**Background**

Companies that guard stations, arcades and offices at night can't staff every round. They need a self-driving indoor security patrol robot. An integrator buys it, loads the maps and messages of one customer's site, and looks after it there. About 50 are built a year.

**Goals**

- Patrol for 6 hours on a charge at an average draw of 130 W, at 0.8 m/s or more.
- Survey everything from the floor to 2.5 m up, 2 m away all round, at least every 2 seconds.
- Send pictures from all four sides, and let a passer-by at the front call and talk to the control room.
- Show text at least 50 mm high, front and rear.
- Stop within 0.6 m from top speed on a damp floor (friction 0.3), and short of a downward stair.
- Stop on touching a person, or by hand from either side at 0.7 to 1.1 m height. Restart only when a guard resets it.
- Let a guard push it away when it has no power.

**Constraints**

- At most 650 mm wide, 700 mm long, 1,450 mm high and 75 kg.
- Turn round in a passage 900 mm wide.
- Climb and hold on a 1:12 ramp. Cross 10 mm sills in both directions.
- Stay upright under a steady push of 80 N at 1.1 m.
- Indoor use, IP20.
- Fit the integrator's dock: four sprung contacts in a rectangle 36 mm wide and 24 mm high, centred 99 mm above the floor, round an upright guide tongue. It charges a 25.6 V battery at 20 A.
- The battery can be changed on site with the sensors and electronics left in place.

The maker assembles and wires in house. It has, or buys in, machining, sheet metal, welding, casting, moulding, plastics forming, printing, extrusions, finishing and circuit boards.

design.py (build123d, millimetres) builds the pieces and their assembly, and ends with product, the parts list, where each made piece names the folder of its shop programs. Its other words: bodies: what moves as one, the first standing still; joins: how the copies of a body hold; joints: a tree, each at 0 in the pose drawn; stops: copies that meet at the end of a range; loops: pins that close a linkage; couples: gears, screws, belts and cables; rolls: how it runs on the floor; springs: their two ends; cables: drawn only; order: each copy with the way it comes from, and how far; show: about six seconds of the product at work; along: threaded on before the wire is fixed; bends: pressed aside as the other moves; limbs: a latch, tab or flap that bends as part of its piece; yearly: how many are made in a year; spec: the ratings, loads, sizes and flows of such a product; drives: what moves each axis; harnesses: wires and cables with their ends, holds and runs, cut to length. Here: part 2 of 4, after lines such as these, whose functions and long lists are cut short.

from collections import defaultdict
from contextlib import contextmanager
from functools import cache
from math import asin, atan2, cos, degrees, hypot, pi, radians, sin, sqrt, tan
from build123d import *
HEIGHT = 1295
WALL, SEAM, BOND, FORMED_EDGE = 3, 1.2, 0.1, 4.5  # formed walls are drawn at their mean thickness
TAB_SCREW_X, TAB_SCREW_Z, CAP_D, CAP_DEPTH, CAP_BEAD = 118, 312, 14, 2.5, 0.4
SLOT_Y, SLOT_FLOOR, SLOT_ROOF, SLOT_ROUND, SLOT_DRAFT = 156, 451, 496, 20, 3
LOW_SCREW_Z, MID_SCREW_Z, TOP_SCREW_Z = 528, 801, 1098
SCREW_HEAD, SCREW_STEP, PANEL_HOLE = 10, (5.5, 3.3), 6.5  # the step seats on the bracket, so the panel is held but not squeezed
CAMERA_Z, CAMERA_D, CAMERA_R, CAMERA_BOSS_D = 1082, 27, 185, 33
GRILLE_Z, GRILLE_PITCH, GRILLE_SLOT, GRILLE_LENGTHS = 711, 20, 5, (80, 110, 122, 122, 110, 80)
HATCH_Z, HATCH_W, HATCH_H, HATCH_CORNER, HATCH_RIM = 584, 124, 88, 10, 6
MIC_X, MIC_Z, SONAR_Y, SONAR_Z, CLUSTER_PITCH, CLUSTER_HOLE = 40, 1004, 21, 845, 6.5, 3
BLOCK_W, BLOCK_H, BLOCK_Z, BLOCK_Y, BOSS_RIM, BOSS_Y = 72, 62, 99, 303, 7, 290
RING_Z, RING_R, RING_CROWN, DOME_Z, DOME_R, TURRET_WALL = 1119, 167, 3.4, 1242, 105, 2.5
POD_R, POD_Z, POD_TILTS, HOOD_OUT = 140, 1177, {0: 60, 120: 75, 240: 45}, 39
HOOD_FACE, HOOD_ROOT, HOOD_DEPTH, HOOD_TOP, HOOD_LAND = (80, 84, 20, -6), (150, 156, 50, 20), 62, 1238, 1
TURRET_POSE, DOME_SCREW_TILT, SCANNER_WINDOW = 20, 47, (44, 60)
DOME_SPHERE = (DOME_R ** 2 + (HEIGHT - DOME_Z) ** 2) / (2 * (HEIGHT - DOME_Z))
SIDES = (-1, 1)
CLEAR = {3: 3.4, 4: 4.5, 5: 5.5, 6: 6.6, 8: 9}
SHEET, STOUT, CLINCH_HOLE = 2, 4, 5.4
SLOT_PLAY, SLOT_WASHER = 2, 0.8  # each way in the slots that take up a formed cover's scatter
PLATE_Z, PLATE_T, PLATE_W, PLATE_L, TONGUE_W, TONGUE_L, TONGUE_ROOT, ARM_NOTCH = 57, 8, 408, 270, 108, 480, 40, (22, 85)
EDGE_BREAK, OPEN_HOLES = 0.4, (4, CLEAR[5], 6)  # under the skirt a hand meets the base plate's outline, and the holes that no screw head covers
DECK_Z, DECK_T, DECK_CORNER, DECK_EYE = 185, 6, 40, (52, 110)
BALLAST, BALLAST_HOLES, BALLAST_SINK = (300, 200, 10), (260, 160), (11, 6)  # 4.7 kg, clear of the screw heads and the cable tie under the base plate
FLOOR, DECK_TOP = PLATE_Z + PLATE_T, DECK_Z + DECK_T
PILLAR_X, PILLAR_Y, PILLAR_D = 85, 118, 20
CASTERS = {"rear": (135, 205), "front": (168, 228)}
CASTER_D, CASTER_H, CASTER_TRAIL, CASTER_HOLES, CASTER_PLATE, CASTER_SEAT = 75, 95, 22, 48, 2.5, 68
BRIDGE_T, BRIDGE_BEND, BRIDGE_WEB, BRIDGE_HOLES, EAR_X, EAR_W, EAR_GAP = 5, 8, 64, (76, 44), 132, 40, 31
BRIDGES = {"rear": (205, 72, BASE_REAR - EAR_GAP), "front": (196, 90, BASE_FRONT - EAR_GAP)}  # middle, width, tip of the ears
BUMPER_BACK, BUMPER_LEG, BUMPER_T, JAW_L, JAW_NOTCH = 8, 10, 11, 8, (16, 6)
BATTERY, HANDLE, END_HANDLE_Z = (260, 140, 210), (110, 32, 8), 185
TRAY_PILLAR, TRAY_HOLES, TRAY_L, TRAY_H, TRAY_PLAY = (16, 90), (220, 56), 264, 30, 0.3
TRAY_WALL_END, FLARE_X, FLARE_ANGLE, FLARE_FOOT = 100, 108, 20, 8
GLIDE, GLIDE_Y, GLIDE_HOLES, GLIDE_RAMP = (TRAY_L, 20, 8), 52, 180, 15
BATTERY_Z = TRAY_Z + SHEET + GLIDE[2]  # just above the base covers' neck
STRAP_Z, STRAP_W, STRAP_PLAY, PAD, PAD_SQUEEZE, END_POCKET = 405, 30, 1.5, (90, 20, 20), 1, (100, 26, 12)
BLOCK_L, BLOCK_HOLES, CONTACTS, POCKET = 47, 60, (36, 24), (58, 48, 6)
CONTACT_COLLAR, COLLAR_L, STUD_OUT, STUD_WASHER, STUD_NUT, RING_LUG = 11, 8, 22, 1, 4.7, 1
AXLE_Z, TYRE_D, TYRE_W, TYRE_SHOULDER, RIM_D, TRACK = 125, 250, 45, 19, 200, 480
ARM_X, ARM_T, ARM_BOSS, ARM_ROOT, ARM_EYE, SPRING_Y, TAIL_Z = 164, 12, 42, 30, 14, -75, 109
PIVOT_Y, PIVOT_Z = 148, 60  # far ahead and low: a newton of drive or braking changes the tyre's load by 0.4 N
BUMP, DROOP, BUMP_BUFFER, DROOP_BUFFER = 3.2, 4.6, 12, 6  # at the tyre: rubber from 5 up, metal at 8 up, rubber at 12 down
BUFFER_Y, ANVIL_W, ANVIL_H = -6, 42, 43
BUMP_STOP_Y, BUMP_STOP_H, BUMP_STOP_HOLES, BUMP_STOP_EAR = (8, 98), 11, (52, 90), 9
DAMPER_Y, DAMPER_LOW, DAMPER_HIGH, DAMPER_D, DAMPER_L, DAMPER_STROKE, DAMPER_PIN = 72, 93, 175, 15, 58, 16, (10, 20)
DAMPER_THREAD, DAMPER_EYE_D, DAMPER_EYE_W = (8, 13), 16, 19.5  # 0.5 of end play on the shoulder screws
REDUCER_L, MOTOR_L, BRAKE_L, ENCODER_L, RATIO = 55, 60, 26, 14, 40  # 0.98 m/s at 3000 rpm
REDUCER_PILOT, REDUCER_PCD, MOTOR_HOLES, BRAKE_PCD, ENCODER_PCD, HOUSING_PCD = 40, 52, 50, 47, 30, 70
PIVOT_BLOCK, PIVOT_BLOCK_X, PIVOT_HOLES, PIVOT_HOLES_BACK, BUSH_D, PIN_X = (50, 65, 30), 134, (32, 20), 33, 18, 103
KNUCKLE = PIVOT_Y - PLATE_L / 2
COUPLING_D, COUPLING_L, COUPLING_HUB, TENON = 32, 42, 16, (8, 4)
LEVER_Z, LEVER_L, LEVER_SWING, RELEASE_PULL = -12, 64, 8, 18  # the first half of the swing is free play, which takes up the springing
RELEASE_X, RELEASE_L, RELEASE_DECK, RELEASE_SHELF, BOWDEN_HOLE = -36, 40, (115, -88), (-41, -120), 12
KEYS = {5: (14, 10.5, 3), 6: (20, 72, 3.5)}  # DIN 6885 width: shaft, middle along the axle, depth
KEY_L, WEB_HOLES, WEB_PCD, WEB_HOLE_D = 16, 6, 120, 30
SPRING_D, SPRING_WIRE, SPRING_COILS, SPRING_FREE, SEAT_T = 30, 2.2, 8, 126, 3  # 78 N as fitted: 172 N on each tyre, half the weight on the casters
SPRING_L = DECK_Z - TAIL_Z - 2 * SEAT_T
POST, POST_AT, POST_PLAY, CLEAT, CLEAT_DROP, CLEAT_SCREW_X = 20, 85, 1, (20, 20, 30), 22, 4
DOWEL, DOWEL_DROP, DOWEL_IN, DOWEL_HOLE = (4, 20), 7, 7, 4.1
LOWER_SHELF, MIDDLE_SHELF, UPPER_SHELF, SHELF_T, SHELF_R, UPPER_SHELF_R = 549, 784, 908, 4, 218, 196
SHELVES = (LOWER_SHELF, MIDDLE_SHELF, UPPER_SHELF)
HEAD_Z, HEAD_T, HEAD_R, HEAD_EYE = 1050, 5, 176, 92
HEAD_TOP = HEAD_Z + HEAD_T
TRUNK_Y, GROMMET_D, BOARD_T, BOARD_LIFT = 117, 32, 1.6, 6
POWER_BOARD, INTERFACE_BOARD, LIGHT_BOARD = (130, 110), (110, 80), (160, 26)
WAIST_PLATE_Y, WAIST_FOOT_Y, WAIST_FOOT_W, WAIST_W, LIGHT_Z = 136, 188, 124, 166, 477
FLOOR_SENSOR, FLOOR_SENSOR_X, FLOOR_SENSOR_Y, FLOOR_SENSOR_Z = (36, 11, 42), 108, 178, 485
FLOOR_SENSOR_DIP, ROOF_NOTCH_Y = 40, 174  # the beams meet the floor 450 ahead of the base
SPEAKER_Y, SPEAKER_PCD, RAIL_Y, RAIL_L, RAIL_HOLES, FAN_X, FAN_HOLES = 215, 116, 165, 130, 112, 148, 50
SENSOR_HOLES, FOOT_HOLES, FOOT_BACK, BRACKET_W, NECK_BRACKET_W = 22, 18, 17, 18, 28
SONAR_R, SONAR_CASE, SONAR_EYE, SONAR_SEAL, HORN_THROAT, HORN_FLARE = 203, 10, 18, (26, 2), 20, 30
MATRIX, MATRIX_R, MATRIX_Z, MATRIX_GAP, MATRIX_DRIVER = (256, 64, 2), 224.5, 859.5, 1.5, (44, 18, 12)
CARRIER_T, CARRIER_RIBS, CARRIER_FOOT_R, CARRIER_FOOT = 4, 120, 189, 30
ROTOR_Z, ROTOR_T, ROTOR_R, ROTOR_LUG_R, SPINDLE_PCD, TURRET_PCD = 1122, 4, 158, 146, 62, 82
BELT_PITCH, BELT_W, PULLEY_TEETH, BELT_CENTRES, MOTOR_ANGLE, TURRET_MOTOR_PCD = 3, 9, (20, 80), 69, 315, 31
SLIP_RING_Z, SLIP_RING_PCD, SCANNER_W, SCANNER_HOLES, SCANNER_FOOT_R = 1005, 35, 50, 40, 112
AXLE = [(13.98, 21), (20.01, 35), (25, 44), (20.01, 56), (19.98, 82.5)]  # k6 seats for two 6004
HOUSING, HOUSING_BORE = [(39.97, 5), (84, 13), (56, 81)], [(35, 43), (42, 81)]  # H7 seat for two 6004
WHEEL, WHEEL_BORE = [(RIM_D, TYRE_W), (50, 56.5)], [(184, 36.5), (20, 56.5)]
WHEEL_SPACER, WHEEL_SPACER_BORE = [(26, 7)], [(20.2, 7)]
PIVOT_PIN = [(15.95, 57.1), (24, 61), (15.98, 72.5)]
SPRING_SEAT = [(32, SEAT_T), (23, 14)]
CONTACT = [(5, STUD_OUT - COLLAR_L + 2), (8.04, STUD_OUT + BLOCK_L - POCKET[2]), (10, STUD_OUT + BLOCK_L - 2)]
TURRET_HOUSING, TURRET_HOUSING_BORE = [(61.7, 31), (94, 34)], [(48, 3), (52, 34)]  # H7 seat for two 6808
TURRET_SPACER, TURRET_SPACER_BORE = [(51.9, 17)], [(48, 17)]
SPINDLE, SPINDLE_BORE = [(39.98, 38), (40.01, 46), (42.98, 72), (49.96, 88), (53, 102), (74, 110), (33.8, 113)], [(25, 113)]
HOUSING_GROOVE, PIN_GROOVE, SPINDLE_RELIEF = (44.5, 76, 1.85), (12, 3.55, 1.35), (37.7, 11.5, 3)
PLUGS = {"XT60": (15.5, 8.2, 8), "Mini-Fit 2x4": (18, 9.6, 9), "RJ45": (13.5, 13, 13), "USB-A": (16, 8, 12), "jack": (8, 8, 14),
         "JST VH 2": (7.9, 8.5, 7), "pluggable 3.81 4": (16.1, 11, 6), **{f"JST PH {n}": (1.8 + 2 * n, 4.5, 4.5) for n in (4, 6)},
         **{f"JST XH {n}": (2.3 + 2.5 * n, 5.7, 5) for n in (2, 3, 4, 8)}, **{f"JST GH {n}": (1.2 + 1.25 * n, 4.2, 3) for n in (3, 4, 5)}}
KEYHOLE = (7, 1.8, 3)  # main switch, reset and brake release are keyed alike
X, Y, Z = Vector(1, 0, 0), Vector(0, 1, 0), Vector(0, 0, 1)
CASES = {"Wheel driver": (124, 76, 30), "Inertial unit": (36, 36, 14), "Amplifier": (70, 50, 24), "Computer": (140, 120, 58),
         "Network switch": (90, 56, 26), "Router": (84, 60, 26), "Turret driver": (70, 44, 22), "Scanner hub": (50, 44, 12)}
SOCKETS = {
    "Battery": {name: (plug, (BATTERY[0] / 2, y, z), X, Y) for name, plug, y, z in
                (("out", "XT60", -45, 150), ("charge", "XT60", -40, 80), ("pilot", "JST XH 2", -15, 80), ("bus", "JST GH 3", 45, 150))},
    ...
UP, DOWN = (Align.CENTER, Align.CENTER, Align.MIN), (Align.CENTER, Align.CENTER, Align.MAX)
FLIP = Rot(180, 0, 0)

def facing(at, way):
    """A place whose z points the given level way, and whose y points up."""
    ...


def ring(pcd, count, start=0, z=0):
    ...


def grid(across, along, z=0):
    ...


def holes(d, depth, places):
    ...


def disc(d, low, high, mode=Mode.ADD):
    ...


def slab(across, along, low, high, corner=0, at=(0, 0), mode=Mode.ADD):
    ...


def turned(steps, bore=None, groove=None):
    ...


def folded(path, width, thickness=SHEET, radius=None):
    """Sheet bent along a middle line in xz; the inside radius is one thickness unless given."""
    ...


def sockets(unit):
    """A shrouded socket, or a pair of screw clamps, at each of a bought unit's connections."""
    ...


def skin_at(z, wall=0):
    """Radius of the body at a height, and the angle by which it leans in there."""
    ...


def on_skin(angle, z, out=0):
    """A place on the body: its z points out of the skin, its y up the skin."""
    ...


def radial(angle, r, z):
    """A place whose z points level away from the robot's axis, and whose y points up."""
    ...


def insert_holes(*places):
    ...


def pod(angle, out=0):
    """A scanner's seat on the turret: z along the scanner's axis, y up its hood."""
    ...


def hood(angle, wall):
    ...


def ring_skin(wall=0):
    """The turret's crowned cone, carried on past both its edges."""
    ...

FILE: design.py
def scanner_windows(inset=0):
    with BuildSketch(Plane.XY.offset(RING_Z)) as windows:
        with PolarLocations(POD_R - 3, len(POD_TILTS)):
            RectangleRounded(SCANNER_WINDOW[0] - 2 * inset, SCANNER_WINDOW[1] - 2 * inset, 6)
    return windows.sketch


def make_turret_ring():
    with BuildPart() as cover:
        add(ring_skin())
        slab(400, 400, RING_Z, DOME_Z - SEAM / 3, mode=Mode.INTERSECT)
        add(ring_skin(TURRET_WALL), mode=Mode.SUBTRACT)
        extrude(scanner_windows(), amount=DOME_Z - RING_Z, mode=Mode.SUBTRACT)
    return cover.part


def scanner_hood(angle):
    """Bonded onto the formed ring as a piece of its own."""
    with BuildPart() as cover:
        add(hood(angle, 0))
        add(hood(angle, TURRET_WALL), mode=Mode.SUBTRACT)
        with BuildSketch(pod(angle, HOOD_OUT - 1.5)):  # a socket locates it on the scanner
            RectangleRounded(SCANNER_W + 4, SCANNER_W + 4, 7)
            RectangleRounded(SCANNER_W + 0.6, SCANNER_W + 0.6, 5, mode=Mode.SUBTRACT)
        extrude(amount=-10)
        add(ring_skin(-BOND - HOOD_LAND), mode=Mode.SUBTRACT)
        thicken(cover.faces().filter_by(GeomType.REVOLUTION), amount=HOOD_LAND)  # the rim ends in a land square to the ring
        with Locations(pod(angle, HOOD_OUT)):
            Hole(26, 4)
    return cover.part


def make_scanner_hood_60():
    return scanner_hood(0)


def make_scanner_hood_75():
    return scanner_hood(120)


def make_scanner_hood_45():
    return scanner_hood(240)


def dome_screws(out=0):
    return [Pos(0, 0, HEIGHT - DOME_SPHERE) * Rot(0, 0, angle + 60) * Rot(0, DOME_SCREW_TILT, 0) * Pos(0, 0, DOME_SPHERE + out) for angle in POD_TILTS]


def make_turret_rib():
    """Bonded into the ring and screwed to a slot in the rotor plate; it carries the dome."""
    seat, boss = ROTOR_Z + ROTOR_T, Rot(0, 0, -60) * dome_screws(-TURRET_WALL - BOND)[0]
    with BuildPart() as rib:
        with BuildSketch(Plane.XZ):
            Polygon((ROTOR_LUG_R - 7, seat), (RING_R, seat), (RING_R, DOME_Z - 1), (DOME_R - 18, DOME_Z - 1), (DOME_R - 18, DOME_Z - 8),
                    (DOME_R, DOME_Z - 22), (ROTOR_LUG_R - 7, seat + 30), align=None)
        extrude(amount=6, both=True)
        add(ring_skin(TURRET_WALL + BOND), mode=Mode.INTERSECT)
        with Locations(boss):
            Cylinder(5, 11, align=DOWN)
        insert_holes(boss, (ROTOR_LUG_R, 0, seat))
    return rib.part


def make_dome():
    with BuildPart() as dome:
        with Locations((0, 0, HEIGHT - DOME_SPHERE)):
            Sphere(DOME_SPHERE)
            Sphere(DOME_SPHERE - TURRET_WALL, mode=Mode.SUBTRACT)
        split(bisect_by=Plane.XY.offset(DOME_Z))
        with Locations(*dome_screws()):
            Hole(CLEAR[4] / 2, 5)
    return dome.part


# ---------------------------------------------------------------- chassis and drives

def plate(name, outline, thickness):
    """A flat plate with the holes and slots that the assembly asks of it."""
    with BuildPart() as part:
        with BuildSketch():
            add(outline)
            for d, spots in HOLES[name].items():
                with Locations(*spots):
                    Circle(d / 2, mode=Mode.SUBTRACT)
            for spot, angle in SLOTS[name]:
                with Locations(spot):
                    SlotCenterToCenter(2 * SLOT_PLAY, CLEAR[4], rotation=angle, mode=Mode.SUBTRACT)
        extrude(amount=thickness)
    return part.part


def base_plate_blank():
    with BuildSketch() as outline:
        Rectangle(PLATE_W, PLATE_L)
        Rectangle(TONGUE_W, TONGUE_L)
        with Locations(*[(side * (ARM_X + ARM_T / 2), PLATE_L / 2) for side in SIDES]):
            Rectangle(*ARM_NOTCH, align=(Align.CENTER, Align.MAX), mode=Mode.SUBTRACT)
        fillet(outline.vertices().sort_by_distance((0, 0, 0))[4:], 6)
        fillet(outline.vertices().sort_by_distance((0, 0, 0))[:4], TONGUE_ROOT)  # the tongues carry the caster bridges
    return plate("Base plate", outline.sketch, PLATE_T)


def make_base_plate():
    with BuildPart() as base:
        add(base_plate_blank())
        chamfer([edge for face in base.faces().filter_by(Plane.XY) for edge in face.outer_wire().edges()], EDGE_BREAK)
        mouths = [wire.edge() for wire in base.faces().sort_by(Axis.Z)[0].inner_wires()]
        chamfer([mouth for mouth in mouths if round(2 * mouth.radius, 1) in OPEN_HOLES], EDGE_BREAK)
    return base.part


def make_ballast_plate():
    """Hangs under the base plate with its screw heads sunk; its z points down."""
    across, along, thickness = BALLAST
    with BuildPart() as ballast:
        slab(across, along, 0, thickness, 6)
        with Locations(*grid(*BALLAST_HOLES, thickness)):
            CounterBoreHole(CLEAR[6] / 2, BALLAST_SINK[0] / 2, BALLAST_SINK[1], thickness)
        chamfer(ballast.faces().sort_by(Axis.Z)[-1].edges(), EDGE_BREAK)
    return ballast.part


def make_deck():
    with BuildSketch() as outline:
        RectangleRounded(PLATE_W, PLATE_L, DECK_CORNER)
    return plate("Deck", outline.sketch, DECK_T)


def tapped_bar(across, length):
    with BuildPart() as pillar:
        disc(across, 0, length)
        for d, depth in ((6, 14), (5, 18)):
            holes(d, depth, [(0, 0, 0), (0, 0, length)])
    return pillar.part


def make_pillar():
    return tapped_bar(PILLAR_D, DECK_Z - FLOOR)


def make_tray_pillar():
    return tapped_bar(*TRAY_PILLAR)


def hat(web, end, middle, wings):
    """The middle line of a hat section."""
    return [(-end, wings), (-web, wings), (-web, middle), (web, middle), (web, wings), (end, wings)]


def angle_path(foot, height, thickness=SHEET):
    """The middle line of an angle whose foot lies on z = 0 toward -x, and whose face is x = 0."""
    return [(-foot, thickness / 2), (-thickness / 2, thickness / 2), (-thickness / 2, height)]


def bridge_path(end):
    return hat(BRIDGE_WEB, CASTERS[end][0] + CASTER_SEAT / 2, BRIDGE_T / 2, CASTER_H - FLOOR + BRIDGE_T / 2)


def caster_bridge(end):
    """A hat section; each wing has a seat for a caster and an ear that backs the base cover's nose."""
    (x, y), (middle, width, tip), wing = CASTERS[end], BRIDGES[end], CASTER_H - FLOOR
    with BuildPart() as bridge:
        add(folded(bridge_path(end), width, BRIDGE_T, BRIDGE_BEND))
        for side in SIDES:
            slab(CASTER_SEAT, CASTER_SEAT, wing, wing + BRIDGE_T, at=(side * x, y - middle))
            slab(EAR_W, tip - middle, wing, wing + BRIDGE_T, at=(side * EAR_X, (tip - middle) / 2))
        fillet(bridge.edges().filter_by(Axis.Z).filter_by(lambda edge: edge.center().Z > wing), 4)
        holes(CLEAR[6], 50, grid(*BRIDGE_HOLES) + [Pos(side * x, y - middle) * hole for side in SIDES for hole in grid(CASTER_HOLES, CASTER_HOLES)])
    return bridge.part


def make_caster_bridge():
    return caster_bridge("rear")


def make_front_caster_bridge():
    return caster_bridge("front")


TRAY_WALL_Y = POST_AT - POST / 2 - TRAY_PLAY - SHEET / 2
FLARE_L = TRAY_L / 2 - FLARE_X
GLIDE_SCREWS = grid(GLIDE_HOLES, 0)
STRAP_CROWN = BATTERY[0] / 2 - END_POCKET[2] + PAD[2] - PAD_SQUEEZE - POST_AT - POST / 2
STRAP_PATH = hat(BATTERY[1] / 2 + STRAP_PLAY + SHEET / 2, POST_AT + POST / 2, STRAP_CROWN + SHEET / 2, SHEET / 2)
STRAP_HOLES = grid(2 * POST_AT, 0, SHEET)


def tray_floor():
    """The channel's floor between its two bends."""
    with BuildSketch() as floor:
        Rectangle(TRAY_L, 2 * TRAY_WALL_Y - 3 * SHEET)
        for d, pattern in ((6, TRAY_HOLES), (4, (GLIDE_HOLES, 2 * GLIDE_Y))):
            with GridLocations(*pattern, 2, 2):
                Circle(CLEAR[d] / 2, mode=Mode.SUBTRACT)
    return floor.sketch


def make_battery_tray():
    """A channel between the posts, which it keeps from turning. It leaves the battery 2.7 a side, and its mouth flares by 8 more."""
    flare = [(0, 0), (FLARE_X, 0), (FLARE_X + FLARE_L * cos(radians(FLARE_ANGLE)), FLARE_L * sin(radians(FLARE_ANGLE)))]
    with BuildPart() as tray:
        with Locations(Pos((TRAY_WALL_END - TRAY_L / 2) / 2, 0) * Rot(0, 0, 90)):
            add(folded(hat(TRAY_WALL_Y, 0, SHEET / 2, TRAY_H)[1:-1], TRAY_WALL_END + TRAY_L / 2))
        slab(TRAY_L, 2 * TRAY_WALL_Y - 3 * SHEET, 0, SHEET, mode=Mode.SUBTRACT)
        extrude(tray_floor(), amount=SHEET)
        with Locations(*[Pos(0, side * TRAY_WALL_Y, (FLARE_FOOT + TRAY_H) / 2) * Rot(-90 * side, 0, 0) for side in SIDES]):
            add(folded(flare, TRAY_H - FLARE_FOOT))
    return tray.part


def make_battery_rail():
    """The battery slides on two of these; a ramp at the mouth leads it up."""
    length, width, height = GLIDE
    with BuildPart() as rail:
        with BuildSketch(Plane.XZ):
            Polygon((-length / 2, 0), (length / 2, 0), (length / 2, height / 2), (length / 2 - GLIDE_RAMP, height), (-length / 2, height), align=None)
        extrude(amount=width / 2, both=True)
        holes(4, height, GLIDE_SCREWS)
    return rail.part


def make_battery_strap():
    """A stirrup on two posts; its rubber bar presses into a pocket in the battery's end and holds it down by the pocket's sill."""
    with BuildPart() as strap:
        add(folded(STRAP_PATH, STRAP_W))
        holes(CLEAR[5], 5, STRAP_HOLES)
    return strap.part


CHARGE_FACE_Y, CHARGE_UP = BLOCK_Y - BLOCK_L, BLOCK_Z - FLOOR - BRIDGE_T
CHARGE_FOOT = CHARGE_FACE_Y - BRIDGES["rear"][0] - BRIDGE_HOLES[1] / 2
CHARGE_PATH = angle_path(CHARGE_FOOT + 11, CHARGE_UP + CONTACTS[1], STOUT)
BLOCK_SCREWS = (BLOCK_HOLES, CONTACTS[1])


def make_charge_bracket():
    with BuildPart() as bracket:
        add(folded(CHARGE_PATH, BRIDGE_HOLES[0] + 20, STOUT))
        holes(CLEAR[6], 5, [Pos(-CHARGE_FOOT, 0, 0) * at for at in grid(0, BRIDGE_HOLES[0])])
        face = facing((0, 0, CHARGE_UP), X)
        holes(CLEAR[4], 5, [face * at for at in grid(*BLOCK_SCREWS)])
        holes(CONTACT_COLLAR + 0.5, 5, [face * at for at in grid(*CONTACTS)])
    return bracket.part


GUIDE_SLOT = (40, 14, 16)


def make_charge_block():
    with BuildPart() as block:
        slab(BLOCK_W, BLOCK_H, 0, BLOCK_L, 6)
        slab(*POCKET[:2], BLOCK_L - POCKET[2], BLOCK_L, 6, mode=Mode.SUBTRACT)
        with BuildSketch(Plane.XY.offset(BLOCK_L)):
            SlotOverall(*GUIDE_SLOT[:2], rotation=90)
        extrude(amount=-GUIDE_SLOT[2], mode=Mode.SUBTRACT)
        with Locations(*grid(*CONTACTS)):  # collars keep the pins and their nuts off the steel bracket
            Cylinder(CONTACT_COLLAR / 2, COLLAR_L, align=DOWN)
        holes(8, BLOCK_L, grid(*CONTACTS))
        for d, depth in ((4, 12), (3.3, 13.5)):
            holes(d, depth, grid(*BLOCK_SCREWS))
    return block.part


def make_contact_pin():
    return turned(CONTACT)  # knurled behind the head; its tail is an M5 stud for a ring lug


ARM_TAPS, ARM_DAMPER_TAP = ring(HOUSING_PCD, 4), (DAMPER_Y, DAMPER_LOW - AXLE_Z)


def make_swing_arm():
    eye, tail = (PIVOT_Y, PIVOT_Z - AXLE_Z), TAIL_Z - AXLE_Z
    reach = hypot(*eye) + ARM_EYE
    with BuildPart() as arm:
        with BuildSketch() as outline:
            Polygon((SPRING_Y - 17, tail), (SPRING_Y - 17, tail - 20), (0, tail - 20), (0, tail), align=None)
            Polygon((0, -ARM_ROOT), (reach, -ARM_EYE), (reach, ARM_EYE), (0, ARM_ROOT), align=None, rotation=degrees(atan2(eye[1], eye[0])))
            Circle(ARM_BOSS)
            corners = outline.vertices().sort_by(Axis.X)
            fillet(corners[:-2], 6)
            fillet(outline.vertices().sort_by(Axis.X)[-2:], ARM_EYE)
            RectangleRounded(ANVIL_W, ANVIL_H, 2, align=(Align.CENTER, Align.MIN))  # meets the buffer, then the bump stop
        extrude(amount=ARM_T)
        holes(REDUCER_PILOT, ARM_T, [(0, 0)])
        holes(16, ARM_T, [eye])
        holes(CLEAR[5], ARM_T, ring(REDUCER_PCD, 4, 45))
        holes(5, ARM_T, ARM_TAPS)
        holes(DAMPER_THREAD[0], ARM_T, [ARM_DAMPER_TAP])
        for d, depth in ((5, 12), (4.2, 15)):
            holes(d, depth, [facing((SPRING_Y, tail, ARM_T / 2), Y)])
    return arm.part


BUMP_STOP_EYE = (DAMPER_Y, DAMPER_HIGH - DECK_Z)
BUMP_STOP_SCREWS = [facing((y, -BUMP_STOP_H, ARM_T / 2), -Y) for y in BUMP_STOP_HOLES]


def make_bump_stop():
    """Under the deck. The arm meets its sloping face flat while the tyre is still clear of its cover; its ear carries the damper."""
    (back, front), lean = BUMP_STOP_Y, radians(BUMP)
    meet = PIVOT_Z + (AXLE_Z + ANVIL_H - PIVOT_Z) / cos(lean) + (PIVOT_Y - back) * tan(lean) - DECK_Z
    with BuildPart() as stop:
        with BuildSketch():
            Polygon((back, 0), (back, meet), (back + (meet + BUMP_STOP_H) / tan(lean), -BUMP_STOP_H), (front, -BUMP_STOP_H), (front, 0), align=None)
            with Locations(BUMP_STOP_EYE):
                RectangleRounded(2 * BUMP_STOP_EAR, 2 * BUMP_STOP_EAR, 5)
                Circle(DAMPER_THREAD[0] / 2, mode=Mode.SUBTRACT)
        extrude(amount=ARM_T)
        holes(CLEAR[5], BUMP_STOP_H, BUMP_STOP_SCREWS)
    return stop.part


PIVOT_FEET = [Pos(0, -PIVOT_HOLES_BACK) * at for at in grid(*PIVOT_HOLES, PIVOT_BLOCK[2] - KNUCKLE)]


def make_pivot_block():
    """Its foot lies on the base plate, and its knuckle hangs against the plate's front edge."""
    with BuildPart() as block:
        with Locations((0, KNUCKLE, -KNUCKLE)):
            Box(*PIVOT_BLOCK, align=(Align.CENTER, Align.MAX, Align.MIN))
        with Locations((0, -KNUCKLE, FLOOR - PIVOT_Z)):
            Box(*PIVOT_BLOCK, align=(Align.CENTER, Align.MAX, Align.MAX), mode=Mode.SUBTRACT)
        holes(BUSH_D, PIVOT_BLOCK[0], [facing((0, 0, 0), X)])
        chamfer(block.edges().filter_by(GeomType.CIRCLE), 0.5)
        holes(CLEAR[6], PIVOT_BLOCK[2], PIVOT_FEET)
    return block.part


def make_pivot_pin():
    with BuildPart() as pin:
        add(turned(PIVOT_PIN, groove=PIN_GROOVE))
        for d, depth in ((8, 16), (6.8, 20)):
            holes(d, depth, [(0, 0, PIVOT_PIN[-1][1])])
    return pin.part


def make_end_washer():
    with BuildPart() as washer:
        disc(28, 0, STOUT)
        Hole(CLEAR[8] / 2)
    return washer.part


def key_seat(width):
    d, middle, depth = KEYS[width]
    return Plane((0, d / 2 - depth, middle), x_dir=Z, z_dir=Y).location


def make_axle():
    with BuildPart() as axle:
        add(turned(AXLE))
        for width in KEYS:
            with BuildSketch(key_seat(width)):
                SlotOverall(KEY_L, width)
            extrude(amount=width, mode=Mode.SUBTRACT)
        for d, depth in ((8, 16), (6.8, 20)):
            holes(d, depth, [(0, 0, AXLE[-1][1])])
    return axle.part


def keyway_top(width):
    d, _, depth = KEYS[width]
    return d / 2 - depth + width + 0.3


def make_bearing_housing():
    with BuildPart() as housing:
        add(turned(HOUSING, HOUSING_BORE, HOUSING_GROOVE))
        holes(CLEAR[5], 20, ring(HOUSING_PCD, 4))
        holes(9.5, 5.5, ring(REDUCER_PCD, 4, 45, HOUSING[0][1]))  # the reducer's screw heads clock the housing
    return housing.part


def make_wheel_spacer():
    return turned(WHEEL_SPACER, WHEEL_SPACER_BORE)


def make_spring_seat():
    with BuildPart() as seat:
        add(turned(SPRING_SEAT))
        Hole(CLEAR[5] / 2)
    return seat.part


def make_spring():
    return make_ring(SPRING_D - 2 * SPRING_WIRE, SPRING_D, SPRING_L)


# ---------------------------------------------------------------- body frame and turret frame

def post_outline():
    """20 x 20 profile with four slots of 6."""
    face = [(10, -9), (10, -3.1), (8.2, -3.1), (8.2, -5.5), (6.6, -5.5), (4, -2.9), (4, 2.9), (6.6, 5.5), (8.2, 5.5), (8.2, 3.1), (10, 3.1), (10, 9)]
    return [(c * x - s * y, s * x + c * y) for c, s in ((1, 0), (0, 1), (-1, 0), (0, -1)) for x, y in face]


POST_DOWELS = [top - SHELF_T - DOWEL_DROP - DECK_TOP for top in SHELVES]


def make_post():
    with BuildPart() as post:
        with BuildSketch():
            Polygon(*post_outline(), align=None)
            Circle(2.1, mode=Mode.SUBTRACT)
        extrude(amount=HEAD_Z - DECK_TOP)
        holes(5, 18, [(0, 0, 0), (0, 0, HEAD_Z - DECK_TOP)])
        holes(DOWEL_HOLE, POST, [facing((0, 0, z), X) for z in POST_DOWELS])
    return post.part


def make_shelf_cleat():
    with BuildPart() as cleat:
        Box(*CLEAT, align=DOWN)
        holes(CLEAR[5], 20, [facing((0, 0, -CLEAT_DROP), X)])
        holes(DOWEL[0], DOWEL_IN + 1.3, [facing((-CLEAT[0] / 2, 0, -DOWEL_DROP), X)])
        for d, depth in ((5, 11), (4.2, 14)):
            holes(d, depth, [(CLEAT_SCREW_X, 0, 0)])
    return cleat.part


def shelf(name, radius):
    with BuildSketch() as outline:
        Circle(radius)
        with GridLocations(2 * POST_AT, 2 * POST_AT, 2, 2):
            RectangleRounded(POST + 2 * POST_PLAY, POST + 2 * POST_PLAY, 2, mode=Mode.SUBTRACT)
    return plate(name, outline.sketch, SHELF_T)


def make_lower_shelf():
    return shelf("Lower shelf", SHELF_R)


def make_middle_shelf():
    return shelf("Middle shelf", SHELF_R)


def make_upper_shelf():
    return shelf("Upper shelf", UPPER_SHELF_R)


def make_head_plate():
    with BuildSketch() as outline:
        Circle(HEAD_R)
        Circle(31, mode=Mode.SUBTRACT)
        with Locations(Rot(0, 0, MOTOR_ANGLE) * Pos(BELT_CENTRES, 0)):  # slots to tension the belt
            SlotCenterToCenter(4, 13, mode=Mode.SUBTRACT)
            with PolarLocations(TURRET_MOTOR_PCD / 2, 4, 45, rotate=False):
                SlotCenterToCenter(4, CLEAR[4], mode=Mode.SUBTRACT)
    return plate("Head plate", outline.sketch, HEAD_T)


def bracket_face(z):
    """Where a stepped screw seats on its bracket."""
    return on_skin(0, z, -SCREW_STEP[1]).position


def leaning_path(seat, z):
    """An angle whose top leans with the skin at z, and passes through x = 0 at the panel screw."""
    lean, height = radians(abs(skin_at(z)[1])), abs(bracket_face(z).Z - seat)
    at = lambda up: ((height - up) * tan(lean) - STOUT / 2 / cos(lean), up)
    leg = [(at(height - 12)[0], STOUT / 2), at(height - 12)] if height > 30 else [at(STOUT / 2)]
    return [(-38, STOUT / 2), *leg, at(height + 7)]


COVER_FEET = [Pos(-x, 0, STOUT) for x in (21, 31)]
COVER_PATH, TOP_PATH = leaning_path(MIDDLE_SHELF, MID_SCREW_Z), leaning_path(HEAD_TOP, TOP_SCREW_Z)


def leaning_bracket(path, z):
    with BuildPart() as bracket:
        add(folded(path, BRACKET_W, STOUT))
        holes(CLEAR[4], 5, COVER_FEET)
        holes(4, 5, [Pos(0, 0, path[-1][1] - 7) * Rot(0, 90 - skin_at(z)[1], 0)])
    return bracket.part


def make_cover_bracket():
    return leaning_bracket(COVER_PATH, MID_SCREW_Z)


def make_shoulder_bracket():
    return leaning_bracket(TOP_PATH, TOP_SCREW_Z)


NECK_PATH = angle_path(38, TAB_SCREW_Z - DECK_TOP + 9, STOUT)


def make_neck_bracket():
    with BuildPart() as bracket:
        add(folded(NECK_PATH, NECK_BRACKET_W, STOUT))
        holes(CLEAR[4], 5, COVER_FEET)
        holes(4, 5, [facing((0, 0, TAB_SCREW_Z - DECK_TOP), X)])
    return bracket.part


SENSOR_FEET = [Pos(-FOOT_BACK, 0, SHEET) * at for at in grid(0, FOOT_HOLES)]
CAMERA_UP, SENSOR_UP = CAMERA_Z - HEAD_TOP, SONAR_Z - MIDDLE_SHELF
CAMERA_PATH, SENSOR_PATH = angle_path(FOOT_BACK + 7, CAMERA_UP + 10), angle_path(FOOT_BACK + 7, SENSOR_UP + 10)


def sensor_seat(face):
    """Two screw holes, and a hole for the plug between them."""
    holes(CLEAR[3], 4, [face * at for at in grid(SENSOR_HOLES, 0)])
    holes(13, 4, [face])


def sensor_bracket(path, height):
    with BuildPart() as bracket:
        add(folded(path, 32))
        holes(CLEAR[4], 3, SENSOR_FEET)
        sensor_seat(facing((0, 0, height), X))
    return bracket.part


def make_camera_bracket():
    return sensor_bracket(CAMERA_PATH, CAMERA_UP)


def make_sensor_bracket():
    return sensor_bracket(SENSOR_PATH, SENSOR_UP)


def floor_sensor_seat(side=0):
    """The back of a floor sensor that looks toward +x and down."""
    return radial(0, FLOOR_SENSOR_Y, FLOOR_SENSOR_Z) * Rot(FLOOR_SENSOR_DIP, 0, 0) * Pos(side * FLOOR_SENSOR_X, 0, -FLOOR_SENSOR[2])


def waist_path():
    """A foot under the lower shelf, a leaning leg for the floor sensors, and an upright one for the light."""
    x, _, z = (floor_sensor_seat() * Pos(0, 0, -SHEET / 2)).position
    foot, leg, lean = LOWER_SHELF - SHELF_T - SHEET / 2, WAIST_PLATE_Y + SHEET / 2, tan(radians(FLOOR_SENSOR_DIP))
    return [(WAIST_FOOT_Y + FOOT_BACK, foot), (x + (foot - z) * lean, foot), (leg, z - (x - leg) / lean), (leg, LIGHT_Z - 8)]


WAIST_FEET = [Pos(WAIST_FOOT_Y, y, LOWER_SHELF - SHELF_T - SHEET) * FLIP for y in (-52, -20, 20, 52)]
SPEAKER_SEAT, SPEAKER_FEET = Pos(SPEAKER_Y, 0, LOWER_SHELF), [Pos(-FOOT_BACK - 7, 0, SHEET) * at for at in grid(14, 72)]
LIGHT_HOLES = grid(LIGHT_BOARD[0] - 10, 0)


def make_waist_bracket():
    with BuildPart() as bracket:
        add(folded(waist_path(), WAIST_W))
        with Locations(floor_sensor_seat()):
            with Locations((0, 1.5)):
                Box(2 * FLOOR_SENSOR_X + FLOOR_SENSOR[0], 22, SHEET, align=DOWN)
            with Locations(*[(side * WAIST_W / 2, 60) for side in SIDES]):
                Box(WAIST_W - WAIST_FOOT_W, 60, 80, mode=Mode.SUBTRACT)
        holes(CLEAR[4], 9, WAIST_FEET + [SPEAKER_SEAT * at for at in SPEAKER_FEET])  # four clear the tips of the speaker bracket's screws
        for side in SIDES:
            sensor_seat(floor_sensor_seat(side))
        holes(4.2, 4, [radial(0, WAIST_PLATE_Y, LIGHT_Z) * at for at in LIGHT_HOLES])
    return bracket.part


MATRIX_SEAT = on_skin(0, MATRIX_Z, -WALL - MATRIX_GAP)
MATRIX_AXIS = Plane((0, 0, -MATRIX_R), x_dir=Z, z_dir=Y).location
CARRIER_FEET = [Pos(CARRIER_FOOT_R - 3, 0, MIDDLE_SHELF + CARRIER_T) * rib * at for rib in grid(0, CARRIER_RIBS) for at in grid(0, FOOT_HOLES)]


def matrix_layer(place, depth, thickness):
    """A layer as large as the LED matrix and curved like it, at a depth behind its face."""
    half = degrees(MATRIX[0] / 2 / MATRIX_R)
    with BuildSketch(place * MATRIX_AXIS) as section:
        with BuildLine():
            CenterArc((0, 0), MATRIX_R - depth - thickness / 2, -half, 2 * half)
        trace(line_width=thickness)
    extrude(section.sketch, amount=MATRIX[1] / 2, both=True)


def make_display_carrier():
    """Holds the LED matrix close behind the opal window, leaning with it."""
    toe, heel = CARRIER_FOOT_R + CARRIER_FOOT / 2, CARRIER_FOOT_R - CARRIER_FOOT / 2
    with BuildPart() as carrier:
        with BuildSketch(*[Plane.XZ.offset(side * CARRIER_RIBS / 2) for side in SIDES]):
            Polygon((heel, MIDDLE_SHELF), (toe, MIDDLE_SHELF), (toe + 12, MATRIX_Z - 32), (toe + 12, MATRIX_Z + 26), (toe - 4, MATRIX_Z + 26), align=None)
        extrude(amount=CARRIER_T / 2, both=True)
        with Locations(MATRIX_SEAT * MATRIX_AXIS):
            Cylinder(MATRIX_R - MATRIX[2] - 1, 200, mode=Mode.INTERSECT)
        matrix_layer(MATRIX_SEAT, MATRIX[2] + BOND, WALL)
        for side in SIDES:
            slab(CARRIER_FOOT, CARRIER_FOOT, MIDDLE_SHELF, MIDDLE_SHELF + CARRIER_T, 4, (CARRIER_FOOT_R, side * CARRIER_RIBS / 2))
        holes(CLEAR[4], CARRIER_T, CARRIER_FEET)
        with Locations(MATRIX_SEAT):  # the matrix is located by its driver's case
            Box(MATRIX_DRIVER[0] + 0.6, MATRIX_DRIVER[1] + 0.6, MATRIX_DRIVER[2], align=DOWN, mode=Mode.SUBTRACT)
    return carrier.part


SPEAKER_PATH = angle_path(FOOT_BACK + 28, GRILLE_Z - LOWER_SHELF + 58)


def make_speaker_bracket():
    with BuildPart() as bracket:
        add(folded(SPEAKER_PATH, 116))
        fillet(bracket.edges().filter_by(Axis.X).group_by(Axis.Z)[-1], 8)
        holes(CLEAR[4], 9, SPEAKER_FEET + [SPEAKER_SEAT.inverse() * at for at in WAIST_FEET])  # four clear the tips of the waist bracket's screws
        face = facing((0, 0, GRILLE_Z - LOWER_SHELF), X)
        holes(96, 4, [face])
        holes(CLINCH_HOLE, 4, [face * at for at in ring(SPEAKER_PCD, 4, 45)])
        holes(22.3, 4, [facing((0, y, HATCH_Z - LOWER_SHELF), X) for y in (RELEASE_X, 0, -RELEASE_X)])
    return bracket.part


def make_turret_housing():
    with BuildPart() as housing:
        add(turned(TURRET_HOUSING, TURRET_HOUSING_BORE))
        holes(CLEAR[4], 50, ring(TURRET_PCD, 4))
    return housing.part


def make_bearing_retainer():
    """Shuts in the bearings' outer rings. Four screws from under the head plate draw it onto the turret housing's flange."""
    with BuildPart() as retainer:
        add(make_ring(TURRET_HOUSING_BORE[0][0], TURRET_HOUSING[-1][0], STOUT))
        holes(4, STOUT, ring(TURRET_PCD, 4))
    return retainer.part


def make_turret_spacer():
    return turned(TURRET_SPACER, TURRET_SPACER_BORE)

def make_spindle():
    with BuildPart() as spindle:
        add(turned(SPINDLE, SPINDLE_BORE, SPINDLE_RELIEF))
        holes(4, 12, ring(SPINDLE_PCD, 4, 15, SPINDLE[-1][1]))
    return spindle.part


def make_slip_ring_driver():
    """Rubber, squeezed by a tenth between the spindle and the slip ring's rotor, which it turns without straining."""
    return make_ring(7, SPINDLE_BORE[0][0] + 1, 6)


STIRRUP_PATH = hat(42, 64, -SHEET / 2, HEAD_Z - SLIP_RING_Z - SHEET / 2)
STIRRUP_FEET = grid(112, 0, HEAD_Z - SLIP_RING_Z - SHEET)


def make_slip_ring_stirrup():
    with BuildPart() as stirrup:
        add(folded(STIRRUP_PATH, 46))
        holes(16, 4, [(0, 0)])
        holes(CLINCH_HOLE, 4, ring(SLIP_RING_PCD, 3))
        holes(CLEAR[4], 4, STIRRUP_FEET)
    return stirrup.part


def make_rotor_plate():
    with BuildSketch() as outline:
        Circle(ROTOR_R)
        Circle(17, mode=Mode.SUBTRACT)
        with PolarLocations(108, 3, 60):
            Circle(22, mode=Mode.SUBTRACT)
    return plate("Rotor plate", outline.sketch, ROTOR_T)


def scanner_path(angle):
    """Foot, a leg that leans out, and the seat; the steepest seat rises straight from the foot."""
    tilt, foot = radians(POD_TILTS[angle]), ROTOR_Z + ROTOR_T + SHEET / 2
    seat = lambda down: (POD_R - SHEET / 2 * sin(tilt) + down * cos(tilt), POD_Z - SHEET / 2 * cos(tilt) - down * sin(tilt))
    heel = seat((seat(0)[1] - foot) / sin(tilt))
    return [(SCANNER_FOOT_R - 9, foot), *([heel] if heel[0] < ROTOR_R else [(POD_R + 2, foot), seat(33)]), seat(-26)]


SCANNER_FEET = [Pos(SCANNER_FOOT_R, 0, ROTOR_Z) * at for at in grid(0, 30)]


def scanner_bracket(angle):
    with BuildPart() as bracket:
        add(folded(scanner_path(angle), 50))
        holes(CLINCH_HOLE, 8, SCANNER_FEET)
        holes(13, 3, [Rot(0, 0, -angle) * pod(angle)])
        holes(CLEAR[3], 3, [Rot(0, 0, -angle) * pod(angle) * at for at in grid(SCANNER_HOLES, SCANNER_HOLES)])
    return bracket.part


def make_scanner_bracket_60():
    return scanner_bracket(0)


def make_scanner_bracket_75():
    return scanner_bracket(120)


def make_scanner_bracket_45():
    return scanner_bracket(240)


DIFFUSER_W, DIFFUSER_LIP, DIFFUSER_R = 264, 32, SLOT_ROUND - SHEET - BOND
DIFFUSER_HEEL = (SHEET / 2 + BOND, (SHEET / 2 + BOND) * tan(radians(45 - SLOT_DRAFT / 2)))
DIFFUSER_PATH = [(DIFFUSER_HEEL[0], SLOT_ROOF - SLOT_FLOOR - 4), DIFFUSER_HEEL, (DIFFUSER_HEEL[0] + DIFFUSER_LIP, DIFFUSER_HEEL[1] - DIFFUSER_LIP * tan(radians(SLOT_DRAFT)))]


def make_light_diffuser():
    """Lines the back and the floor of a waist slot."""
    with BuildPart() as diffuser:
        add(folded(DIFFUSER_PATH, DIFFUSER_W, radius=DIFFUSER_R))
        tips = diffuser.edges().filter_by(lambda e: abs(e.length - SHEET) < 0.01).group_by(Axis.X)[-1]
        chamfer(tips, 12)
        with Locations(*[(0, side * (FLOOR_SENSOR_X + 10), FLOOR_SENSOR_Z - SLOT_FLOOR + 5) for side in SIDES]):
            Box(10, FLOOR_SENSOR[0] + 22, FLOOR_SENSOR[1] + 12, mode=Mode.SUBTRACT)
    return diffuser.part


def board_holes(size):
    return LIGHT_HOLES if size == LIGHT_BOARD else grid(size[0] - 10, size[1] - 10) + grid(0, size[1] - 10)


def bare_board(size):
    with BuildPart() as board:
        slab(*size, 0, BOARD_T)
        holes(3.2, 3, board_holes(size))
    return board.part


def make_power_board():
    return bare_board(POWER_BOARD)


def make_interface_board():
    return bare_board(INTERFACE_BOARD)


def make_light_board():
    return bare_board(LIGHT_BOARD)


# ---------------------------------------------------------------- bought parts

def make_ring(bore, outside, length):
    with BuildPart() as part:
        disc(outside, 0, length)
        Hole(bore / 2)
    return part.part


def hexagon(across, low, high, mode=Mode.ADD):
    with BuildSketch(Plane.XY.offset(low)) as outline:
        RegularPolygon(across / 2, 6, major_radius=False)
    extrude(outline.sketch, amount=high - low, mode=mode)


def make_screw(d, length):
    head, key = {3: (5.5, 2.5), 4: (7, 3), 5: (8.5, 4), 6: (10, 5), 8: (13, 6)}[d]  # ISO 4762
    with BuildPart() as screw:
        disc(d, -length, 0)
        disc(head, 0, d)
        hexagon(key, 0.45 * d, d, Mode.SUBTRACT)
    return screw.part


def make_panel_screw():
    with BuildPart() as screw:  # ISO 7380 M4 x 8
        with BuildSketch(Plane.XZ):
            with BuildLine():
                Polyline((1.6, 2.2), (0, 2.2), (0, -8), (2, -8), (2, 0), (3.8, 0), (3.8, 0.3))
                RadiusArc((1.6, 2.2), (3.8, 0.3), 4.4)
            make_face()
        revolve(axis=Axis.Z)
        hexagon(2.5, 0.9, 3, Mode.SUBTRACT)
    return screw.part


def make_stepped_screw():
    d, length = SCREW_STEP
    with BuildPart() as screw:
        disc(SCREW_HEAD, 0, 2.2)
        fillet(screw.edges().group_by(Axis.Z)[-1], 1.6)
        disc(d, -length, 0)
        disc(4, -length - 5, -length)
        hexagon(2.5, 0.4, 3, Mode.SUBTRACT)
    return screw.part


def make_stud_nut():
    with BuildPart() as nut:  # ISO 4032 M5
        hexagon(8, 0, STUD_NUT)
        Hole(2.5)
    return nut.part


def make_dowel():
    return turned([DOWEL])


def make_screw_cap():
    with BuildPart() as cap:
        disc(CAP_D, -CAP_DEPTH, 0.8)
        fillet(cap.edges().group_by(Axis.Z)[-1], 0.7)
        with Locations((0, 0, -CAP_DEPTH)):
            Cone(CAP_D / 2, CAP_D / 2 + CAP_BEAD, 1.2, align=UP)
        disc(CAP_D - 2, -CAP_DEPTH, 0, Mode.SUBTRACT)
    return cap.part


def make_caster_nut():
    with BuildPart() as nut:  # ISO 7040 M6
        hexagon(10, 0, 5.2)
        disc(9.4, 5.2, 7)
        Hole(3)
    return nut.part


def make_clinch_nut():
    with BuildPart() as nut:
        disc(7.9, 0, 2)
        disc(CLINCH_HOLE, -0.9, 0)
        Hole(2)
    return nut.part


def make_set_screw():
    with BuildPart() as screw:  # ISO 4026 M4 x 5
        disc(4, -5, 0)
        hexagon(2, -2, 0, Mode.SUBTRACT)
    return screw.part


def make_insert():
    with BuildPart() as insert:
        disc(5, -8, 0)
        Hole(2)
    return insert.part


def make_slot_nut():
    with BuildPart() as nut:
        with BuildSketch(Plane.XZ):
            Polygon((2.9, -0.3), (-2.9, -0.3), (-2.9, -1.8), (-5.2, -1.8), (-5.2, -3.3), (-3.3, -5.2), (3.3, -5.2), (5.2, -3.3), (5.2, -1.8), (2.9, -1.8), align=None)
        extrude(amount=6, both=True)
        Hole(2.5)
    return nut.part


def make_key(width):
    with BuildPart() as key:
        with BuildSketch():
            SlotOverall(KEY_L, width)
        extrude(amount=width)
    return key.part


def make_clip(bore, outside, thickness, gap):
    with BuildPart() as clip:  # without its eyes and lugs
        add(make_ring(bore, outside, thickness))
        Box(outside, gap, 10, align=(Align.MIN, Align.CENTER, Align.CENTER), mode=Mode.SUBTRACT)
    return clip.part


def make_pivot_bush():
    with BuildPart() as bush:
        disc(BUSH_D + 0.04, -16, 0)
        disc(24, 0, 1)
        Hole(8)
    return bush.part


def make_grommet(plate, hole=GROMMET_D):
    with BuildPart() as grommet:
        disc(hole + 3, 0, 2)
        disc(hole, -plate, 0)
        with Locations((0, 0, -plate)):
            Cone(hole / 2 - 0.5, hole / 2 + 0.8, 3, align=DOWN)
        Hole(hole / 2 - 2)
    return grommet.part


def make_bumper():
    with BuildPart() as bumper:
        slab(EAR_W, BUMPER_BACK + BUMPER_LEG, -BUMPER_T / 2, BUMPER_T / 2, at=(0, (BUMPER_BACK - BUMPER_LEG) / 2))
        fillet(bumper.edges().filter_by(Axis.X).group_by(Axis.Y)[-1], 4)
        slab(EAR_W, BUMPER_LEG, -BRIDGE_T / 2, BRIDGE_T / 2, at=(0, -BUMPER_LEG / 2), mode=Mode.SUBTRACT)
        slab(11, 4, BRIDGE_T / 2, BUMPER_T / 2, at=(0, -BUMPER_LEG))
        sockets("Bumper")
    return bumper.part


def damper_eye(z):
    with Locations(facing((0, 0, z), X)):
        Cylinder(DAMPER_EYE_D / 2, DAMPER_EYE_W)
        Hole(DAMPER_PIN[0] / 2 + 0.02)


PISTON = -DAMPER_L + 5 + DAMPER_STROKE / 2


def make_damper_body():
    with BuildPart() as body:
        disc(DAMPER_D, -DAMPER_L, -10)
        disc(9, -10, 0)
        damper_eye(0)
        disc(10.1, PISTON - DAMPER_STROKE / 2, PISTON + 5 + DAMPER_STROKE / 2, Mode.SUBTRACT)
        disc(6.1, -DAMPER_L, PISTON, Mode.SUBTRACT)
    return body.part


def make_damper_rod():
    with BuildPart() as rod:
        disc(10, PISTON, PISTON + 5)
        disc(6, DAMPER_LOW - DAMPER_HIGH, PISTON)
        damper_eye(DAMPER_LOW - DAMPER_HIGH)
    return rod.part


def make_damper_screw():
    (d, length), (size, tail) = DAMPER_PIN, DAMPER_THREAD
    with BuildPart() as screw:  # ISO 7379
        disc(16, 0, 7)
        disc(d - 0.02, -length, 0)
        disc(size, -length - tail, -length)
        hexagon(5, 3, 7, Mode.SUBTRACT)
    return screw.part


def make_buffer(height):
    with BuildPart() as buffer:
        disc(15, 0, height)
        disc(4, -6, 0)
    return buffer.part


def make_caster_plate():
    with BuildPart() as top:
        slab(60, 60, -CASTER_PLATE, 0, 6)
        disc(44, -12, -CASTER_PLATE)
        disc(12, -30, -12)
        holes(6.3, 7, grid(CASTER_HOLES, CASTER_HOLES))
    return top.part


CASTER_AXLE = (0, -CASTER_TRAIL, CASTER_D / 2 - CASTER_H)


def make_caster_fork():
    with BuildPart() as fork:
        disc(44, -18, -12.05)
        with BuildSketch(Plane.YZ):
            Polygon((-21, -18), (CASTER_AXLE[1] - 12, CASTER_AXLE[2]), (CASTER_AXLE[1] + 10, CASTER_AXLE[2] - 6), (14, -32), (14, -18), align=None)
            with Locations(CASTER_AXLE[1:]):
                Circle(13)
        extrude(amount=8.5, both=True)
        holes(12.1, 30.05, [(0, 0, 0)])
        holes(10.1, 20, [facing(CASTER_AXLE, X)])
    return fork.part


def make_caster_wheels():
    with BuildPart() as wheels:
        disc(CASTER_D, -27, -8.6)
        disc(CASTER_D, 8.6, 27)
        fillet(wheels.edges().filter_by(GeomType.CIRCLE), 4)
        disc(10, -9, 9)
    return wheels.part


def make_wheel():
    with BuildPart() as wheel:
        add(turned(WHEEL, WHEEL_BORE))
        Box(6, keyway_top(6), 200, align=(Align.CENTER, Align.MIN, Align.CENTER), mode=Mode.SUBTRACT)
        holes(WEB_HOLE_D, 100, ring(WEB_PCD, WEB_HOLES))
    return wheel.part


def make_tyre():
    with BuildPart() as tyre:
        disc(TYRE_D, 0, TYRE_W)
        fillet(tyre.edges().filter_by(GeomType.CIRCLE), TYRE_SHOULDER)
        Hole(RIM_D / 2)
    return tyre.part


HUB_SCREW = facing((0, keyway_top(5) + 4.7, COUPLING_HUB - 6), Y)


def make_coupling_hub():
    with BuildPart() as hub:
        slab(COUPLING_D, TENON[0], COUPLING_HUB, COUPLING_HUB + TENON[1])
        disc(COUPLING_D, 0, COUPLING_L, Mode.INTERSECT)
        Hole(10)
        disc(COUPLING_D, 0, COUPLING_HUB)
        Hole(KEYS[5][0] / 2)
        Box(5, keyway_top(5), 200, align=(Align.CENTER, Align.MIN, Align.CENTER), mode=Mode.SUBTRACT)
        holes(4, 5, [HUB_SCREW])
    return hub.part


def make_coupling_slider():
    low, high = COUPLING_HUB, COUPLING_L - COUPLING_HUB
    with BuildPart() as slider:
        disc(COUPLING_D, low + 0.2, high - 0.2)
        Hole(10)
        slab(COUPLING_D, TENON[0] + 0.02, low, low + TENON[1] + 0.4, mode=Mode.SUBTRACT)
        slab(TENON[0] + 0.02, COUPLING_D, high - TENON[1] - 0.4, high, mode=Mode.SUBTRACT)
    return slider.part


def make_reducer_case():
    with BuildPart() as case:
        disc(60, -REDUCER_L + 10, 0)
        slab(60, 60, -REDUCER_L, -REDUCER_L + 10, 4)
        disc(REDUCER_PILOT - 0.03, 0, 3)
        disc(40, -REDUCER_L + 8, -14, Mode.SUBTRACT)
        disc(17.1, -14, 3, Mode.SUBTRACT)
        disc(20.1, -REDUCER_L, -14, Mode.SUBTRACT)
        disc(30, -REDUCER_L, -REDUCER_L + 2.5, Mode.SUBTRACT)
        holes(5, 11, ring(REDUCER_PCD, 4, 45))
        holes(4, 10, grid(MOTOR_HOLES, MOTOR_HOLES, -REDUCER_L))
    return case.part


def make_reducer_output():
    with BuildPart() as output:
        disc(39, -34, -14.05)
        disc(17, -14.05, 5)
        disc(AXLE[0][0], 5, 26)
        with Locations(Pos(0, 0, 6) * key_seat(5)):
            add(make_key(5))
    return output.part


def flatted(low, high, mode=Mode.ADD, play=0):
    """The wheel motor's shaft ends: 8 across with a flat."""
    with BuildSketch(Plane.XY.offset(low)) as section:
        Circle(4 + play / 2)
        with Locations((-1.5, 0)):
            Rectangle(10 + play, 10, mode=Mode.INTERSECT)
    extrude(section.sketch, amount=high - low, mode=mode)


def make_hub(outside, length, play=0):
    with BuildPart() as hub:
        disc(outside, 0, length)
        flatted(0, length, Mode.SUBTRACT, play)
    return hub.part


def make_reducer_input():
    with BuildPart() as sun:
        disc(20, -REDUCER_L + 3, -34.5)
        disc(24, -REDUCER_L + 8.05, -34.5)
        flatted(-REDUCER_L, -36, Mode.SUBTRACT)
    return sun.part


def make_wheel_motor_stator():
    with BuildPart() as stator:
        disc(57, -MOTOR_L, -6)
        slab(60, 60, -6, 0, 4)
        disc(29.97, 0, 2)
        disc(29, -MOTOR_L + 8, -10, Mode.SUBTRACT)
        Hole(4.05)
        holes(CLEAR[4], 7, grid(MOTOR_HOLES, MOTOR_HOLES))
        holes(3, 8, ring(BRAKE_PCD, 3, 60, -MOTOR_L))
        sockets("Wheel motor stator")
    return stator.part


def make_wheel_motor_rotor():
    with BuildPart() as rotor:
        flatted(-MOTOR_L - BRAKE_L - 10, 18)
        disc(8, -MOTOR_L - 2, 2)
        disc(28, -MOTOR_L + 8.1, -10.1)
    return rotor.part


def make_brake_body():
    with BuildPart() as brake:
        disc(56, -BRAKE_L, 0)
        with Locations(facing((0, 0, LEVER_Z), Y)):  # pins and stops of the release lever
            Cylinder(2, 68)
        for low in (LEVER_Z + 4, LEVER_Z - 11.6):
            slab(6, 6, low, low + 3, at=(-30, 0))
        disc(39, -9.1, -2.9, Mode.SUBTRACT)
        Hole(6)
        with Locations(*[at * FLIP for at in ring(BRAKE_PCD, 3, 60, -BRAKE_L)]):
            CounterBoreHole(CLEAR[3] / 2, 3.1, 6, BRAKE_L)
        holes(3, 8, ring(ENCODER_PCD, 2, 90, -BRAKE_L))
        sockets("Brake body")
    return brake.part


def make_brake_lever():
    with BuildPart() as lever:
        disc(66, LEVER_Z - 4, LEVER_Z + 4)
        slab(LEVER_L + 6, 12, LEVER_Z - 2, LEVER_Z + 2, 3, (-LEVER_L / 2 - 3, 0))
        Hole(30)
        split(bisect_by=Plane.YZ.offset(5), keep=Keep.BOTTOM)
        holes(4.1, 40, [facing((0, 0, LEVER_Z), Y)])
        holes(2.5, 3, [(-LEVER_L, 0, LEVER_Z)])
    return lever.part


def make_release_body():
    with BuildPart() as body:
        disc(27, 0, 2)
        disc(22, -12, 0)
        disc(21, -RELEASE_L, -12)
        disc(6.1, -10, 2, Mode.SUBTRACT)
        disc(10.1, -RELEASE_PULL - 12, -8, Mode.SUBTRACT)
        sockets("Release body")
    return body.part


def keyhole(top):
    slab(*KEYHOLE[:2], top - KEYHOLE[2], top, mode=Mode.SUBTRACT)


def make_release_knob():
    with BuildPart() as knob:  # of its lock only the keyhole
        disc(22, 8, 13)
        fillet(knob.edges().filter_by(GeomType.CIRCLE), 2)
        keyhole(13)
        disc(6, -RELEASE_PULL - 8, 8)
        disc(10, -RELEASE_PULL - 12, -RELEASE_PULL - 8)
    return knob.part


def make_encoder_case():
    with BuildPart() as case:
        disc(38, -ENCODER_L, 0)
        disc(23, -9.1, -3.9, Mode.SUBTRACT)
        disc(9, -11, 0, Mode.SUBTRACT)
        with Locations(*[at * FLIP for at in ring(ENCODER_PCD, 2, 90, -ENCODER_L)]):
            CounterBoreHole(CLEAR[3] / 2, 3, 11, ENCODER_L)
        sockets("Encoder case")
    return case.part


def make_battery():
    with BuildPart() as battery:
        slab(*BATTERY[:2], 0, BATTERY[2], 8)
        fillet(battery.edges().group_by(Axis.Z)[0], 3)
        with BuildSketch(Plane((0, 0, BATTERY[2]), X, -Y), Plane((BATTERY[0] / 2, 0, END_HANDLE_Z), -Y, Z)):  # a handle to carry it, and one to pull it
            length, height, bar = HANDLE
            with BuildLine():
                FilletPolyline(*hat(length / 2, 0, height - bar / 2, 0)[1:-1], radius=bar)
            trace(line_width=bar)
        extrude(amount=bar, both=True)
        with Locations(*[facing((side * BATTERY[0] / 2, 0, STRAP_Z - PAD[1] / 2 - BATTERY_Z), X * side) for side in SIDES]):
            Box(*END_POCKET, align=(Align.CENTER, Align.MIN, Align.MAX), mode=Mode.SUBTRACT)
        sockets("Battery")
    return battery.part


def make_strap_pad():
    with BuildPart() as pad:
        Box(*PAD, align=DOWN)
    return pad.part


def case_holes(unit):
    length, width, _ = CASES[unit]
    return grid(length + 12, width - 30 if width > 70 else 0, 3)


def make_case(unit):
    """A cased unit on a flange of 3 mm, with screw holes at both ends."""
    length, width, height = CASES[unit]
    with BuildPart() as case:
        slab(length, width, 0, height, 3)
        slab(length + 22, width - 18, 0, 3, 3)
        holes(CLEAR[4], 4, case_holes(unit))
        if unit == "Computer":
            with Locations((0, 0, height)):
                with GridLocations(0, 9, 1, 12):
                    Box(length, 5, 20, mode=Mode.SUBTRACT)  # cooling fins
        sockets(unit)
    return case.part


def make_rail():
    with BuildPart() as rail:  # top-hat rail 35 x 7.5, EN 60715
        slab(RAIL_L, 27, 0, 7.5)
        slab(RAIL_L, 35, 6.5, 7.5)
        slab(RAIL_L, 25, 1, 7.5, mode=Mode.SUBTRACT)
        holes(CLEAR[4], 2, grid(RAIL_HOLES, 0))
    return rail.part


def make_rail_unit(unit, width, height):
    with BuildPart() as case:
        slab(width, 70, 3, height, 2)
        slab(width, 27.2, 3, 7.5, mode=Mode.SUBTRACT)
        slab(width, 35, 6.5, 7.5, mode=Mode.SUBTRACT)
        sockets(unit)
    return case.part


def make_panel_unit(unit, barrel, bezel, proud):
    """A lamp, button or switch whose threaded barrel passes a panel at z = 0."""
    back = next(iter(SOCKETS[unit].values()))[1][2]
    with BuildPart() as part:
        disc(barrel, -12, 0)
        disc(barrel - 1, back, -12)
        disc(bezel, 0, proud)
        fillet(part.edges().group_by(Axis.Z)[-1], proud * 0.6)
        if unit == "Stop button":
            disc(14, proud, 6)
            disc(30, 6, 19)
            fillet(part.edges().group_by(Axis.Z)[-1], 4)
        elif unit == "Call button":
            disc(bezel / 2, proud, proud + 1)
        elif unit != "Lamp":
            disc(bezel / 2, proud, proud + 4)
            keyhole(proud + 4)
        if plug := PLUGS.get(next(iter(SOCKETS[unit].values()))[0]):
            slab(plug[0] + 0.4, plug[1] + 0.4, back, back + plug[2], mode=Mode.SUBTRACT)
        else:
            sockets(unit)
    return part.part


def make_panel_nut(thread):
    with BuildPart() as nut:
        hexagon(thread + 3, 0, 4)
        Hole(thread / 2)
    return nut.part


def make_speaker():
    with BuildPart() as speaker:
        slab(102, 102, 0, 3, 12)
        with Locations((0, 0, -26)):
            Cone(26, 47, 26, align=UP)
        disc(64, -44, -26)
        with Locations((0, 0, -17)):
            Cone(14, 44, 20, align=UP, mode=Mode.SUBTRACT)
        holes(CLEAR[4], 4, ring(SPEAKER_PCD, 4, 45))
        sockets("Speaker")
    return speaker.part


def make_fan():
    with BuildPart() as fan:
        slab(60, 60, 0, 20, 4)
        Hole(28.5)
        disc(26, 0, 19)
        with PolarLocations(20, 4, 45):
            Box(20, 3, 2, align=UP)
        with Locations(*[at * Rot(40, 0, 0) for at in ring(39, 7, z=11)]):
            Box(15, 14, 1)
        with Locations(*grid(FAN_HOLES, FAN_HOLES, 20)):
            CounterBoreHole(CLEAR[4] / 2, 4, 17, 20)
        sockets("Fan")
    return fan.part


def sensor_back(unit):
    holes(3, 8, grid(SENSOR_HOLES, 0))
    sockets(unit)


CAMERA_L = 34


def make_camera():
    with BuildPart() as camera:
        slab(30, 30, 0, 16, 3)
        disc(14, 16, 22)  # M12 x 0.5 lens holder
        disc(CAMERA_D - 2, 22, CAMERA_L)
        fillet(camera.edges().group_by(Axis.Z)[-1], 2)
        sensor_back("Camera")
    return camera.part


def make_sonar():
    with BuildPart() as sonar:
        slab(2 * SONAR_Y + 28, 28, 0, SONAR_CASE, 3)
        with Locations(*grid(2 * SONAR_Y, 0, SONAR_CASE)):
            Cylinder(SONAR_EYE / 2, 8, align=UP)
        sensor_back("Sonar")
    return sonar.part
